Subject: Cable gland with strain relief, PG16

Hello,

We build control cabinets and pump enclosures, and we need a cable gland with a built-in strain-relief clamp. Cables on our outdoor machines get tugged and twisted, and a gland that only seals lets that reach the terminals. We expect to use 200,000 a year. It is a cheap consumable, so cost matters a great deal.

It has to take round cables from 10 to 14 mm. The fitter should be able to push the cable through the mounted gland without taking it apart. The entry is PG16 to DIN 40430, 10 mm long. It goes through plain 22.8 mm holes in walls 1 to 3 mm thick. Several glands sit side by side, so outside the wall each must stay within a 50 mm circle, even when the clamp is open.

With the cable secured it must hold a 100 N pull and a 0.3 N m twist, tested to EN 62444. It must be IP68 at 5 bar of water, and work from -40 to +100 °C. Expect 4 N m from a spanner when the cable seal is tightened. Our fitters carry 27 mm open-ended spanners for the outside, a 30 mm one for the inside and a small cross-head screwdriver. They must be able to change a cable later with the same tools.

The maker is a plastics and rubber moulder. They cannot load metal inserts into their moulds, and they do no machining after moulding. Assembly is by hand at a bench.

Regards,
Purchasing, enclosures

The designer's answer:

## What the cable asks for

The gland has three jobs: seal the wall, seal the cable and hold the cable. Holding must happen outside the cable seal, so that a pull never works the rubber.

- **Range.** The seal and the clamp must each open past 14 mm and close past 10 mm.
- **Water.** 5 bar is 0.5 MPa. Every rubber contact has to press harder than that.
- **Pull.** 100 N goes from the jacket through the clamp to the wall.
- **Tools.** Both outside hexagons are 27 mm across flats and the inside nut is 30 mm.
- **Maker.** No inserts and no machining, so all threads are moulded or are formed by screws.

## Closing a seal by 4 mm

| Option | At the limits | Verdict |
|---|---|---|
| Rubber ring squashed lengthwise by the cap | A 17.8 x 14.4 mm ring has 86 mm² of section. Filling the space round a 10 mm cable takes 170 mm², so the ring must shorten by half before it presses at all | Loses: very high rubber strain, and the turning cap drags on the ring |
| Ring of fingers pushed inward by a cone, round a thin sleeve | With the tips closed to 14.4 mm, 0.55 mm fingers leave 14.4 - 1.1 = 13.3 mm. The sleeve keeps its 86 mm² of section, so its bore shrinks to about √(13.3² - 4 x 86 / π) = 8.2 mm | Chosen |

The body carries 18 fingers, 7.8 mm tall. They are 1.35 mm thick at the root and 0.55 mm at the tip. The slots slant 40° from the radius, so neighbouring fingers move past each other as they close.

The cap's cone stands 40° from the axis. Each millimetre of cap travel therefore closes the tips by 2 x tan 40° = 1.7 mm in diameter, until they reach the cone's 14.4 mm mouth. I estimate that 1 mm of travel seals a 14 mm cable and 3.6 mm a 10 mm one. A shoulder in the cap stops it at 3.8 mm.

The cap thread is 23.5 x 2 mm. When the cone first meets the fingers, 5 mm of thread is engaged, or 2.5 turns.

Finger strain at the root, with the tips moved in by 2.15 mm, is about 3 x 1.35 x 2.15 / (2 x 7.8²) = 7 %. That rules out glass-filled nylon for the body. Plain PA6, conditioned with moisture, can bend that far but keeps some set.

## The leak through the slots

Slots let water reach the outside of the sleeve, so its foot needs a seal of its own. The foot sits in a channel between a rim of 15.45 mm and a wall of 18.1 mm. That gap is 1.325 mm for 1.7 mm of rubber, a squeeze of 22 %. With a modulus of about 3.5 MPa this gives roughly 0.8 MPa, above the water's 0.5 MPa while the rubber is new; what is left after ageing at 100 °C has to be tested. The rim ends 0.8 mm above the bottom of the slots, so water that comes in through the slots still has to pass the squeezed foot.

## Holding the cable on the seal's axis

| Option | What happens | Verdict |
|---|---|---|
| One fixed jaw on the cap, one moving | The fixed jaw must clear 14 mm, so it pushes a 10 mm cable 2 mm off axis just above the seal | Loses |
| Two jaws drawn together by two through-screws with nuts | Two screws are enough, but the tight clamp can still slide sideways on the gland | Loses |
| Two jaws, each with two screws into posts on the cap | Four screws, but each jaw is fast to the cap and can be set central | Chosen |

The jaws open to 14.3 mm and close to 7.5 mm, so even a 10 mm cable stops them before they reach the posts. Two grooves across each bed let the jacket key in.

The screws alone are too weak for the pull on the cable. Each post therefore carries a ledge, 2 mm thick, that reaches up to 2 mm over the jaws' tongues. It lies 0.2 to 0.3 mm above them, so the jaws slide freely but can't rise further with the cable.

The screws are 2.5 x 12 mm and form their own thread, which suits a moulder without inserts. With a 3.5 mm ear and 3.4 mm of travel, each is 12 - 3.5 - 3.4 = 5.1 mm deep in its post when open and 8.5 mm when shut. Two screws meet in each 17.4 mm post, and 2 x 8.5 = 17 mm leaves 0.4 mm between their tips.

At 0.4 N m, with an assumed friction factor of 0.38, a screw pulls 0.4 / (0.38 x 0.0025) = 420 N. Taken as a plain plate from the tongue's edge, the ear sees 420 x 2.6 / (9.2 x 3.5² / 6) = 58 MPa, and I estimate a peak of 80 MPa in the counterbore's corner, still to be tested. That calls for glass-filled nylon in the jaws. Moist, it bears about 110 MPa at room temperature, but less when hot, so the ear still has to be worked out for 100 °C.

The screw heads sit partly sunk in counterbores. With the clamp open they reach a circle of 43.2 mm, and the jaws one of 40.8 mm.

## Fitting walls of 1 to 3 mm

A flat gasket, 1 mm thick, lies under the body's flange and is squeezed by about 0.2 mm. On a 3 mm wall, wall, gasket and the 5.8 mm locknut take 9.6 mm of the 10 mm entry. On a 1 mm wall the nut's face stops 8.2 mm from the thread's end, and full thread runs to 8.4 mm.

## Pieces and how they are made

At 200,000 a year, moulds pay for every shaped piece except the flat gasket.

| Piece | Count | Material | Process | What it asks of the shape |
|---|---|---|---|---|
| Body | 1 | PA6 | Injection moulding, two slides | Slides open first so the fingers can spring off the core; 0.8 mm slots for the mould's blades; bore drafted 1° |
| Cap | 1 | PA6 | Injection moulding, unscrewing core, two slides | Thread and cone open toward the skirt; hexagon drafted from its upper edge; ledges bored 15.2 mm, so that the pin shaping the mouth's upper edge can lift out between them |
| Jaw | 2 | PA6-GF30 | Injection moulding, one mould | Grooves, holes and counterbores lie along the screws |
| Locknut | 1 | PA6 | Injection moulding, unscrewing core | Widest at the bearing face |
| Sleeve | 1 | EPDM | Compression moulding | Parting at the end bevels, off the sealing bands |
| Gasket | 1 | EPDM | Die cut from strip | Flat ring |
| Screw 2.5 x 12, pan head | 4 | Stainless steel 304 | Bought | Standard size, cross recess |

## Bench order

1. Slide one jaw between the cap's posts, under their ledges, and start its two screws; repeat from behind.
2. Push the sleeve past the finger tips, either end first, until it rides over the rim.
3. Screw the cap on until the cone just meets the fingers.
4. Stretch the gasket over the entry thread and run the locknut on.

## Check against the brief

| Target | Verdict |
|---|---|
| 14 mm cable passes the mounted gland | Not shown: the tightest place, the 14.2 mm throat in the body, clears by 0.1 mm a side as drawn, but moulding tolerance and the foot's squeeze on the rim narrow it. Its smallest size must be worked out, and throat and rim widened together if that is under 14 mm |
| 10 mm cable sealed and held | Clamp met (closes to 7.5 mm); seal to be tested |
| PG16 entry 10 mm long, 22.8 mm hole | Met: 22.5 x 1.411 mm, 10 mm from its end to the flange |
| Walls 1 to 3 mm | Met, with 0.2 mm of full thread to spare on a 1 mm wall and 0.4 mm of entry on a 3 mm one |
| 50 mm circle | Met: 43.2 mm over the screw heads with the clamp open |
| 100 N pull | To be tested; on paper the ledges hold it when cool. Screws alone would miss: on a 14 mm cable each would carry 25 N about 5 mm from its post, which is 125 / (π x 1.5³ / 32) = 380 MPa on a core of about 1.5 mm, plus 420 / (π x 1.5² / 4) = 240 MPa from tightening. Together that is past the 450 MPa or so at which a common stainless screw yields. The ledges stop the jaws after about 0.25 mm, which strains the screws by some 3 x 0.75 x 0.25 / 5² = 2 %: they may take a slight set, and their fatigue under repeated tugs is still to be worked out. With the whole pull on its edge, a ledge sees 50 x 2.3 / (8 x 2² / 6) = 22 MPa, about half of what moist PA6 bears before it yields at 23 °C. Near 100 °C it bears far less, so the ledge's thickness must be settled for that |
| 0.3 N m twist | To be tested: friction holds both cap and body |
| IP68 at 5 bar | To be tested. The rim's thinnest edge, 0.35 mm, sees 0.5 x 14.9 / (2 x 0.35) = 11 MPa from the water alone. Below its chamfer, where the foot adds its 0.8 MPa, the rim is 0.625 mm thick and sees 1.3 x 15.45 / (2 x 0.625) = 16 MPa. It must be checked for creep |
| -40 to +100 °C | To be tested |
| 4 N m on the cap | To be tested |
| Spanners and screwdriver | Met: 27, 27 and 30 mm, cross recess |
| Cable change with the same tools | Met for taking apart; see finger set below |
| 200,000 a year at low cost | Not costed: pieces, moulds and bench time must be priced before release |

Trade-offs I accept, except the two marked open:

- Open: on a 10 mm cable only 0.2 mm of cap travel is left before the stop, by estimate. If that can't seal and retighten, the sleeve or cone must change.
- Open: after a thin cable the fingers keep some set. If a 14 mm cable then no longer passes, their roots must be thinner.
- The clamp turns with the cap, so the cap must be tightened first.
- The fitter centres the cable by keeping the gaps at the four screws equal, by eye.
- No spring opens the jaws; a finger or the cable pushes them back.
- Only friction stops the body turning in a plain hole, so a second spanner holds it.
- The jaws and posts, sized for the screw load, bring the gland to 27 g, which is a lot of plastic for a cheap part.

design.py (build123d, millimetres) builds the pieces and their assembly, and ends with product, the parts list, where each made piece names the folder of its shop programs. Its other words: bodies: what moves as one, the first standing still; joints: a tree, each at 0 in the pose drawn; stops: copies that meet at the end of a range; followers: pushed along until they touch; order: each copy with the way it comes from, and how far; show: about six seconds of the product at work; stands: false if it is held, hung or bolted down; mounted: what a wall, door or bench holds; comes_out: pulls right out; pushed: stays until it is moved on; carries: the load of its use; yearly: how many are made in a year; spec: the ratings, loads, sizes and flows of such a product; tools: tool points with their payload.

FILE: design.py
from math import radians, tan

from build123d import *


DRAFT, LEAD_IN = 0.5, 0.3
SPANNER, CORNERS, CAP_CORNERS, CORNER_DROP = 27, 29.2, 29.9, 0.3  # the hexagons of body and cap

# Entry thread: PG16 to DIN 40430 with 80 degree flanks, for a wall hole of 22.8
PG_D, PG_CORE, PG_PITCH, PG_LENGTH, PG_START, PG_END = 22.5, 21.16, 1.411, 10, 0.7, 9

# Body
FLANGE_H, NECK_D, NECK_H, CROWN_H = 5, 20.8, 13.2, 7.8
FLANGE_TOP = PG_LENGTH + FLANGE_H
ROOT_Z = FLANGE_TOP + NECK_H
TIP_Z = ROOT_Z + CROWN_H
THREAD_D, THREAD_PITCH, THREAD_START, THREAD_END = 23.5, 2, FLANGE_TOP + 0.7, ROOT_Z - 0.6  # the cap's thread
CROWN_MID_D, TIP_D, TIP_ROUND = 20.1, 18.7, 0.25
FINGERS, SLOT_SLANT, SLOT_L = 18, 40, 3.4
SLOT_W = 0.8  # wide enough for the mould's blades
BORE_D, BORE_DRAFT, THROAT_D, CRADLE_D, LIP_D, LIP_H = 15.5, 1, 14.2, 18.1, 17.6, 1.5
# A chamfered rim spreads the sleeve's foot against the cradle and squeezes it by a fifth; the rubber gives way upward
SEAT_Z, RIM_D, RIM_TOP_D, RIM_H = 27, 15.45, 14.9, 2

# Seals
SLEEVE_D, SLEEVE_H = 17.8, 9
SLEEVE_BORE, SLEEVE_FLARE, SLEEVE_BEVEL = 14.4, 0.7, 0.3  # as moulded, for cables of 10 to 14
GASKET_D, GASKET_T = 29, 1
GASKET_BORE = 21.6  # undersize, so that it stays behind the thread

# Cap
CAP_D, CAP_H, SKIRT_H, BAND_H = 26.2, 18, 5.3, 5.8
CAP_TOP_D, SHOULDER_H, POST_INSIDE, POST_NECK = 25, 1.2, 8.3, 12.3
BAND_TOP = SKIRT_H + BAND_H
CAP_GAP = 6.7  # skirt to flange when the cone meets the finger tips
CAP_TRAVEL = 3.8  # to the stop, where the empty sleeve has closed to under 9; 1 seals a cable of 14, 3.6 one of 10
CAP_Z = FLANGE_TOP + CAP_GAP
CAP_THREAD_H = THREAD_END - 2 * LEAD_IN - CAP_Z + CAP_TRAVEL
STOP_D, STOP_H = 21.3, 0.5  # this shoulder lands on the body's thread while the finger tips are still inside the cap
CONE_D, CONE_ANGLE, CONE_TOP, MOUTH_D = 21.1, 40, 16.8, 14.4  # backs the fingers to within 1 of their tips
CONE_FOOT = CONE_TOP - (CONE_D - MOUTH_D) / 2 / tan(radians(CONE_ANGLE))
POST_L, POST_END, POST_FLARE = 17.4, 13.4, 4
LEDGE_INSIDE, LEDGE_T, LEDGE_PLAY = 6, 2, 0.1  # over the jaws' tongues, to take the pull that would bend the screws

# Clamp: each jaw has its own two screws in the posts, so it is fast to the cap; set to equal gaps, they centre the cable
JAW_H, JAW_GAP, SCREW_SPACING, COUNTERBORE_D = 9.2, 1.3, 21.4, 6
JAW_BOTTOM = CAP_H + JAW_GAP
LEDGE_Z, SCREW_Z = JAW_BOTTOM + JAW_H + LEDGE_PLAY, JAW_BOTTOM + JAW_H / 2
POST_TOP = LEDGE_Z + LEDGE_T
JAW_OPEN, JAW_TRAVEL = 14.3, 3.4  # the jaws close from 14.3 to 7.5, so that every cable stops them short of the posts
JAW_FACE = POST_L / 2 + JAW_TRAVEL
NOSE_PROUD = 2  # of the cap's hexagon, with the jaw shut
JAW_NOSE = CAP_CORNERS / 2 + NOSE_PROUD + JAW_TRAVEL
BACK_FLATS, BACK_CORNERS, BACK_SIDES = 39.3, 41, 9  # the jaw's back is two facets of this polygon
EAR_T, EAR_ROUND, HOLE_D = 3.5, 0.4, 2.7
TONGUE_PLAY, TONGUE_DRAFT, BED_ROUND = 0.2, 1, 0.8
TONGUE_L = POST_L / 2 - TONGUE_PLAY
GROOVE_L, GROOVE_W, GROOVE_DEPTH, GROOVE_PITCH, GROOVE_DRAFT = 10.6, 1.6, 13, 3.2, 1
SCREW_D, SCREW_PITCH, HEAD_D, HEAD_H, HEAD_RIM = 2.5, 1.12, 5, 2.1, 0.9  # forms its thread in the nylon, which locks it
RECESS_D, RECESS_W, RECESS_DEPTH = 2.8, 0.7, 1.5
SCREW_L, PILOT_D = 12, 2  # blunt; two diameters deep in the post with the clamp open, 8 deep with a 10 cable

# Locknut
LOCKNUT_FLATS, LOCKNUT_CORNERS, LOCKNUT_H, LOCKNUT_DROP = 30, 33.4, 5.8, 0.9
WALL_T = 2  # room for the enclosure wall


def taper(height, angle=DRAFT):
    return height * tan(radians(angle))


def faceted_band(flats, corners, height, lower=0, upper=0, rotation=0, draft=0, sides=6):
    """A ring of flats, widest at the top, with blunted corners that are bevelled by lower and upper."""
    face = flats / 2 + 0.1
    with BuildPart() as band:
        with BuildSketch(Plane.XZ):
            Polygon((0, 0), (face, 0), (corners / 2 - taper(height, draft), lower), (corners / 2, height - upper),
                    (face, height), (0, height), align=None)
        revolve(axis=Axis.Z)
        with BuildSketch(Plane.XY.offset(height)):
            RegularPolygon(flats / 2, sides, major_radius=False, rotation=rotation)
        extrude(amount=-height, taper=draft, mode=Mode.INTERSECT)
    return band.part


def thread_band(core, major, start, end):
    """An outside thread, plain at its major diameter, with a lead-in at each end."""
    with BuildPart() as band:
        with BuildSketch(Plane.XZ):
            Polygon((0, start), (core / 2, start), (major / 2, start + 2 * LEAD_IN), (major / 2, end - 2 * LEAD_IN),
                    (core / 2, end), (0, end), align=None)
        revolve(axis=Axis.Z)
    return band.part


def body_barrel():
    with BuildPart() as barrel:
        with BuildSketch(Plane.XZ) as section:
            with BuildLine():
                side = Polyline((TIP_D / 2, TIP_Z), (0, TIP_Z), (0, 0), (PG_CORE / 2, 0), (PG_CORE / 2, PG_LENGTH),
                                (NECK_D / 2, FLANGE_TOP), (NECK_D / 2, ROOT_Z))
                ThreePointArc(side @ 1, (CROWN_MID_D / 2, ROOT_Z + CROWN_H / 2), side @ 0)
            make_face()
            fillet(section.vertices().group_by(Axis.Y)[-1].sort_by(Axis.X)[-1], TIP_ROUND)
        revolve(axis=Axis.Z)
    return barrel.part


def body_outside():
    with BuildPart() as outside:
        add(body_barrel())
        with Locations((0, 0, PG_LENGTH)):
            add(faceted_band(SPANNER, CORNERS, FLANGE_H))
        add(thread_band(PG_CORE, PG_D, PG_START, PG_END))
        add(thread_band(NECK_D, THREAD_D, THREAD_START, THREAD_END))
    return outside.part


def body_hollow():
    rim_top = SEAT_Z + RIM_H
    with BuildPart() as hollow:
        with BuildSketch(Plane.XZ):  # bore, channel for the sleeve's foot, and the fingers' inner faces
            Polygon((0, 0), (BORE_D / 2 + taper(SEAT_Z, BORE_DRAFT), 0), (BORE_D / 2, SEAT_Z - RIM_H),
                    (THROAT_D / 2, SEAT_Z), (THROAT_D / 2, rim_top),
                    (RIM_TOP_D / 2, rim_top), (RIM_D / 2, rim_top - 2 * LEAD_IN), (RIM_D / 2, SEAT_Z),
                    (CRADLE_D / 2 - SLEEVE_BEVEL, SEAT_Z), (CRADLE_D / 2, SEAT_Z + SLEEVE_BEVEL), (CRADLE_D / 2, rim_top),
                    (SLEEVE_D / 2, TIP_Z - LIP_H), (LIP_D / 2, TIP_Z), (0, TIP_Z), align=None)
        revolve(axis=Axis.Z)
        with BuildSketch(Plane.XY.offset(ROOT_Z)):  # slanted slots let the fingers close like an iris
            with PolarLocations(TIP_D / 2, FINGERS):
                Rectangle(SLOT_L, SLOT_W, rotation=SLOT_SLANT)
        extrude(amount=CROWN_H, taper=-DRAFT)
    return hollow.part


def make_body():
    with BuildPart() as body:
        add(body_outside())
        add(body_hollow(), mode=Mode.SUBTRACT)
    return body.part


def make_sleeve():
    with BuildPart() as sleeve:
        with BuildSketch(Plane.XZ) as section:  # alike at both ends: one flare finds the body's rim, the other the cable
            with Locations((SLEEVE_BORE / 2, 0)):
                Rectangle((SLEEVE_D - SLEEVE_BORE) / 2, SLEEVE_H, align=Align.MIN)
            chamfer(section.vertices().group_by(Axis.X)[0], SLEEVE_FLARE)
            chamfer(section.vertices().group_by(Axis.X)[-1], SLEEVE_BEVEL)
        revolve(axis=Axis.Z)
    return sleeve.part


def cap_hollow():
    with BuildPart() as hollow:
        with BuildSketch(Plane.XZ):  # thread, stop shoulder, closing cone and cable mouth
            Polygon((0, 0), (THREAD_D / 2 + LEAD_IN, 0), (THREAD_D / 2, LEAD_IN), (THREAD_D / 2, CAP_THREAD_H),
                    (STOP_D / 2, CAP_THREAD_H + STOP_H), (CONE_D / 2, CONE_FOOT), (MOUTH_D / 2, CONE_TOP),
                    (MOUTH_D / 2, CAP_H - LEAD_IN), (MOUTH_D / 2 + LEAD_IN, CAP_H), (0, CAP_H), align=None)
        revolve(axis=Axis.Z)
    return hollow.part


def cap_post():
    """It takes a clamp screw from either end, and its ledge keeps the jaws from rising with the cable."""
    half, bore, centre = POST_L / 2, MOUTH_D / 2 + LEAD_IN, (SCREW_SPACING / 2, 0, SCREW_Z)
    with BuildPart() as post:
        with BuildSketch(Plane.XZ), Locations((LEDGE_INSIDE, CONE_TOP)):
            Rectangle(POST_END - LEDGE_INSIDE, POST_TOP - CONE_TOP, align=Align.MIN)
        extrude(amount=half, both=True, taper=DRAFT)
        with BuildSketch(Plane.XZ):  # room for the jaws' tongues under the ledge
            Rectangle(POST_INSIDE, LEDGE_Z, align=Align.MIN)
        extrude(amount=POST_L, both=True, taper=-DRAFT, mode=Mode.SUBTRACT)
        with BuildSketch(Plane.XZ):  # its neck follows the cap's round top and flares out behind the jaws; the cable has a bore
            Polygon((bore, CONE_TOP), (POST_NECK, CONE_TOP), (POST_NECK, JAW_BOTTOM),
                    (POST_NECK + POST_FLARE, JAW_BOTTOM + POST_FLARE / 2), (POST_NECK + POST_FLARE, POST_TOP),
                    (bore + taper(POST_TOP - CONE_TOP), POST_TOP), align=None)
        revolve(axis=Axis.Z, mode=Mode.INTERSECT)
        with BuildSketch(Plane(centre)):  # drafted pilot hole with a lead-in at each end
            Polygon((0, 0), (PILOT_D / 2 - taper(half), 0), (PILOT_D / 2, half - LEAD_IN), (PILOT_D / 2 + LEAD_IN, half),
                    (0, half), align=None)
            mirror(about=Plane.XZ)
        revolve(axis=Axis(centre, (0, 1, 0)), mode=Mode.SUBTRACT)
    return post.part


def make_cap():
    r = CAP_D / 2
    with BuildPart() as cap:
        add(cap_post())
        mirror(about=Plane.YZ)
        with BuildSketch(Plane.XZ):  # skirt and shoulder
            with BuildLine():
                side = Polyline((CAP_TOP_D / 2, CAP_H), (0, CAP_H), (0, 0), (r - taper(SKIRT_H), 0), (r, SKIRT_H),
                                (r, CAP_H - SHOULDER_H))
                TangentArc(side @ 1, side @ 0, tangent=side % 1)
            make_face()
        revolve(axis=Axis.Z)
        with Locations((0, 0, SKIRT_H)):
            add(faceted_band(SPANNER, CAP_CORNERS, BAND_H, CORNER_DROP, CORNER_DROP, rotation=30, draft=DRAFT))
        add(cap_hollow(), mode=Mode.SUBTRACT)
    return cap.part


def jaw_blank():
    """The jaw on the -y side, open. Its nose is in line with a corner of the cap's hexagon."""
    with BuildPart() as blank:
        with Locations((0, BACK_CORNERS / 2 - JAW_NOSE, -JAW_H / 2)):
            add(faceted_band(BACK_FLATS, BACK_CORNERS, JAW_H, upper=CORNER_DROP, rotation=-90, sides=BACK_SIDES))
        with BuildSketch(Plane.XZ.offset(JAW_FACE)):
            Rectangle(SPANNER, JAW_H)
        extrude(amount=JAW_NOSE, taper=DRAFT, mode=Mode.INTERSECT)
        with BuildSketch(Plane.XZ.offset(JAW_FACE)):  # a tongue slides between the posts and wraps the cable
            Rectangle(2 * (POST_INSIDE - TONGUE_PLAY), JAW_H)
        extrude(amount=-TONGUE_L, taper=TONGUE_DRAFT)
        with Locations(Plane.XZ), GridLocations(SCREW_SPACING, 0, 2, 1):
            Hole(HOLE_D / 2)
    return blank.part


def cable_bed():
    """The jaw's hollow, with rounded mouths: two grooves core it out, and the jacket keys into them."""
    with BuildPart() as bed:
        with BuildSketch(Plane.XZ):
            Rectangle(JAW_OPEN / 2 + BED_ROUND, JAW_H, align=(Align.MIN, Align.CENTER))
            with Locations((JAW_OPEN, 0)):
                RectangleRounded(JAW_OPEN, JAW_H, BED_ROUND, mode=Mode.SUBTRACT)
        revolve(axis=Axis.Z)
        with BuildSketch(Plane.XZ.offset(JAW_FACE - TONGUE_L)):
            with GridLocations(0, GROOVE_PITCH, 1, 2):
                RectangleRounded(GROOVE_L, GROOVE_W, GROOVE_W / 3)
        extrude(amount=GROOVE_DEPTH, taper=GROOVE_DRAFT)
    return bed.part


def counterbores():
    with BuildPart() as bores:
        with BuildSketch(Plane.XZ.offset(JAW_FACE + EAR_T)):
            with GridLocations(SCREW_SPACING, 0, 2, 1):
                Circle(COUNTERBORE_D / 2)
        extrude(amount=COUNTERBORE_D, taper=-2 * DRAFT)
        fillet(bores.edges().group_by(Axis.Y)[-1], EAR_ROUND)
    return bores.part


def make_jaw():
    with BuildPart() as jaw:
        add(jaw_blank())
        add(cable_bed(), mode=Mode.SUBTRACT)
        add(counterbores(), mode=Mode.SUBTRACT)
    return jaw.part


def make_gasket():
    with BuildPart() as gasket:
        with BuildSketch():
            Circle(GASKET_D / 2)
            Circle(GASKET_BORE / 2, mode=Mode.SUBTRACT)
        extrude(amount=GASKET_T)
    return gasket.part


def make_locknut():
    with BuildPart() as locknut:
        add(faceted_band(LOCKNUT_FLATS, LOCKNUT_CORNERS, LOCKNUT_H, lower=LOCKNUT_DROP, draft=DRAFT))
        Hole(PG_D / 2)  # PG16 to DIN 40430
        chamfer(locknut.edges().filter_by(GeomType.CIRCLE).group_by(SortBy.RADIUS)[0], LEAD_IN)
    return locknut.part


def make_screw():
    floor = HEAD_H - RECESS_DEPTH
    with BuildPart() as screw:
        with BuildSketch(Plane.XZ):
            with BuildLine():
                side = Polyline((0.3 * HEAD_D, HEAD_H), (0, HEAD_H), (0, -SCREW_L), (SCREW_D / 2 - LEAD_IN, -SCREW_L),
                                (SCREW_D / 2, LEAD_IN - SCREW_L), (SCREW_D / 2, 0), (HEAD_D / 2, 0), (HEAD_D / 2, HEAD_RIM))
                TangentArc(side @ 1, side @ 0, tangent=side % 1)
            make_face()
        revolve(axis=Axis.Z)
        with BuildSketch(Plane.XZ, Plane.YZ):  # cross recess
            Polygon((-RECESS_D / 2, HEAD_H), (-RECESS_W / 2, floor), (RECESS_W / 2, floor), (RECESS_D / 2, HEAD_H), align=None)
        extrude(amount=RECESS_W / 2, both=True, mode=Mode.SUBTRACT)
    return screw.part


# As delivered: cap loose, clamp open
CLAMP_Z, HEAD_Y = CAP_Z + SCREW_Z, JAW_FACE + EAR_T
GASKET_Z = PG_LENGTH - GASKET_T
LOCKNUT_Z = GASKET_Z - WALL_T - LOCKNUT_H
SIDES = {"front": -1, "rear": 1}  # the rear jaw and its screws repeat the front ones
SCREWS = {f"{side} {hand} screw": (x * SCREW_SPACING / 2, y)
          for side, y in SIDES.items() for hand, x in (("left", -1), ("right", 1))}

if __name__ == "__main__":
    assembly = Compound(children=[
        Location((0, 0, 0)) * make_body(),  # Body-1
        Location((0, 0, SEAT_Z)) * make_sleeve(),  # Sleeve-1
        Location((0, 0, CAP_Z)) * make_cap(),  # Cap-1
        Location((0, 0, CLAMP_Z)) * make_jaw(),  # Front jaw-1
        Location((0, 0, CLAMP_Z), (0, 0, 180)) * make_jaw(),  # Rear jaw-1
        *[Location((x, y * HEAD_Y, CLAMP_Z), (-90 * y, 0, 0)) * make_screw() for x, y in SCREWS.values()],  # Screw
        Location((0, 0, GASKET_Z)) * make_gasket(),  # Gasket-1
        Location((0, 0, LOCKNUT_Z)) * make_locknut(),  # Locknut-1
    ])


def thread(male, d, pitch, start, end):
    return {"male": male, "d": d, "pitch": pitch, "from": [0, 0, start], "to": [0, 0, end]}


UP, DOWN, BACK, FRONT = [0, 0, 1], [0, 0, -1], [0, 1, 0], [0, -1, 0]
NYLON = {"material": "PA6", "finish": "black plastic"}
FILLED_NYLON = {"material": "PA6-GF30", "finish": "black plastic"}
RUBBER = {"material": "rubber EPDM", "finish": "black rubber"}
CAP_SHUT, CAP_OFF = -360 * CAP_TRAVEL / THREAD_PITCH, 360 * (TIP_Z + 1 - CAP_Z) / THREAD_PITCH
SCREW_OUT, CLAMP_SHUT = -360 * (SCREW_L - EAR_T - JAW_TRAVEL) / SCREW_PITCH, 360 * JAW_TRAVEL / SCREW_PITCH
LOCKNUT_OFF, LOCKNUT_SHUT = -360 * (LOCKNUT_Z + LOCKNUT_H) / PG_PITCH, 360 * (WALL_T + GASKET_T / 5) / PG_PITCH
SEALED, GRIP = -650, 0.85  # on the thinnest cable: the cap's angle, and the share of the clamp's travel

product = {
    "name": "PG16 cable gland with strain-relief clamp",
    "yearly": 200000,
    "pieces": {
        "Body": {"folder": "body", **NYLON, "threads": [
            thread(True, PG_D, PG_PITCH, PG_START, PG_END),
            thread(True, THREAD_D, THREAD_PITCH, THREAD_START, THREAD_END)]},
        "Sleeve": {"folder": "sleeve", **RUBBER},
        "Cap": {"folder": "cap", **NYLON, "threads": [thread(False, THREAD_D, THREAD_PITCH, 0, CAP_THREAD_H)]},
        "Front jaw": {"folder": "jaw", **FILLED_NYLON},
        "Rear jaw": {"folder": "jaw", **FILLED_NYLON},
        "Gasket": {"folder": "gasket", **RUBBER},
        "Locknut": {"folder": "locknut", **NYLON, "threads": [thread(False, PG_D, PG_PITCH, 0, LOCKNUT_H)]},
        "Screw": {"bought": f"thread-forming pan head screw for plastics {SCREW_D}x{SCREW_L}", "finish": "stainless steel",
                  "material": "stainless steel 304", "threads": [thread(True, SCREW_D, -SCREW_PITCH, 0, -SCREW_L)]},
    },
    # The fingers and the sleeve bend inward under the cap's cone, and the gasket has play on its neck
    "bodies": {"body": ["Body-1", "Sleeve-1", "Gasket-1"], "locknut": ["Locknut-1"], "cap": ["Cap-1"],
               "front jaw": ["Front jaw-1"], "rear jaw": ["Rear jaw-1"],
               **{name: [f"Screw-{n}"] for n, name in enumerate(SCREWS, 1)}},
    "joints": [
        {"name": "locknut", "type": "screw", "on": "body", "moves": "locknut", "at": [0, 0, LOCKNUT_Z], "axis": UP,
         "pitch": PG_PITCH, "range": [LOCKNUT_OFF, LOCKNUT_SHUT], "comes_out": True},
        {"name": "cap", "type": "screw", "on": "body", "moves": "cap", "at": [0, 0, CAP_Z], "axis": UP,
         "pitch": THREAD_PITCH, "range": [CAP_SHUT, CAP_OFF], "comes_out": True},
        *[{"name": f"{side} jaw", "type": "slide", "on": "cap", "moves": f"{side} jaw", "at": [0, 0, CLAMP_Z],
           "axis": [0, -y, 0], "range": [0, JAW_TRAVEL]} for side, y in SIDES.items()],
        *[{"name": name, "type": "screw", "on": "cap", "moves": name, "at": [x, y * POST_L / 2, CLAMP_Z], "axis": [0, -y, 0],
           "pitch": SCREW_PITCH, "range": [SCREW_OUT, CLAMP_SHUT], "comes_out": True} for name, (x, y) in SCREWS.items()],
    ],
    # The screw heads push the jaws shut; the cable or a finger opens them
    "followers": [{"joint": "front jaw", "between": ["Front jaw-1", "Screw-1", "Screw-2"], "pushed": True},
                  {"joint": "rear jaw", "between": ["Rear jaw-1", "Screw-3", "Screw-4"], "pushed": True}],
    # In use the wall lies between locknut and gasket, and the cable stops cap and jaws sooner
    "stops": [{"joint": "locknut", "at": LOCKNUT_SHUT, "between": ["Locknut-1", "Gasket-1"]},
              {"joint": "cap", "at": CAP_SHUT, "between": ["Cap-1", "Body-1"]},
              *[{"joint": name, "at": CLAMP_SHUT, "between": ["Front jaw-1" if y < 0 else "Rear jaw-1", "Cap-1"]}
                for name, (x, y) in SCREWS.items()]],
    "order": [
        {"group": "cap with clamp", "steps": [
            {"put": ["Cap-1"]},
            {"put": ["Front jaw-1"], "from": FRONT, "travel": 12},
            {"put": ["Screw-1", "Screw-2"], "from": FRONT, "travel": 25},
            {"put": ["Rear jaw-1"], "from": BACK, "travel": 12},
            {"put": ["Screw-3", "Screw-4"], "from": BACK, "travel": 25}]},
        {"put": ["Body-1"]},
        {"put": ["Sleeve-1"], "from": UP, "travel": 20},
        {"put": ["@cap with clamp"], "from": UP, "travel": 45},
        {"put": ["Gasket-1"], "from": DOWN, "travel": 23},
        {"put": ["Locknut-1"], "from": DOWN, "travel": 33},
    ],
    "show": [{"move": {"cap": CAP_OFF, "locknut": LOCKNUT_SHUT}, "seconds": 2},
             {"move": {"cap": SEALED}, "seconds": 2.5},
             {"move": {name: GRIP * CLAMP_SHUT for name in SCREWS}, "seconds": 2}],
    "carries": [{"on": ["Front jaw-1", "Rear jaw-1"], "newtons": 100, "way": UP}],  # pull on the cable
    "stands": False,
    "mounted": ["Body-1"],
    "spec": {"mates": [["Body-1", "gland PG16"]], "ip": 68, "watts_lost": 0, "grams": 27,  # IP68 once tight on wall and cable
             "swap": {"pull": UP, "grip": "Cap-1", "release": "cap", "live": False, "tools": True},  # screws slackened first
             "work": [{"drive": f"{side} left screw", "by": "hand", "out": f"{side} jaw", "travel": JAW_TRAVEL} for side in SIDES],
             "loads": [{"in": "Body-1", "bar": 5}, {"joint": "cap", "newton_metres": 4},
                       *[{"joint": name, "newton_metres": 0.4} for name in SCREWS]]},
}
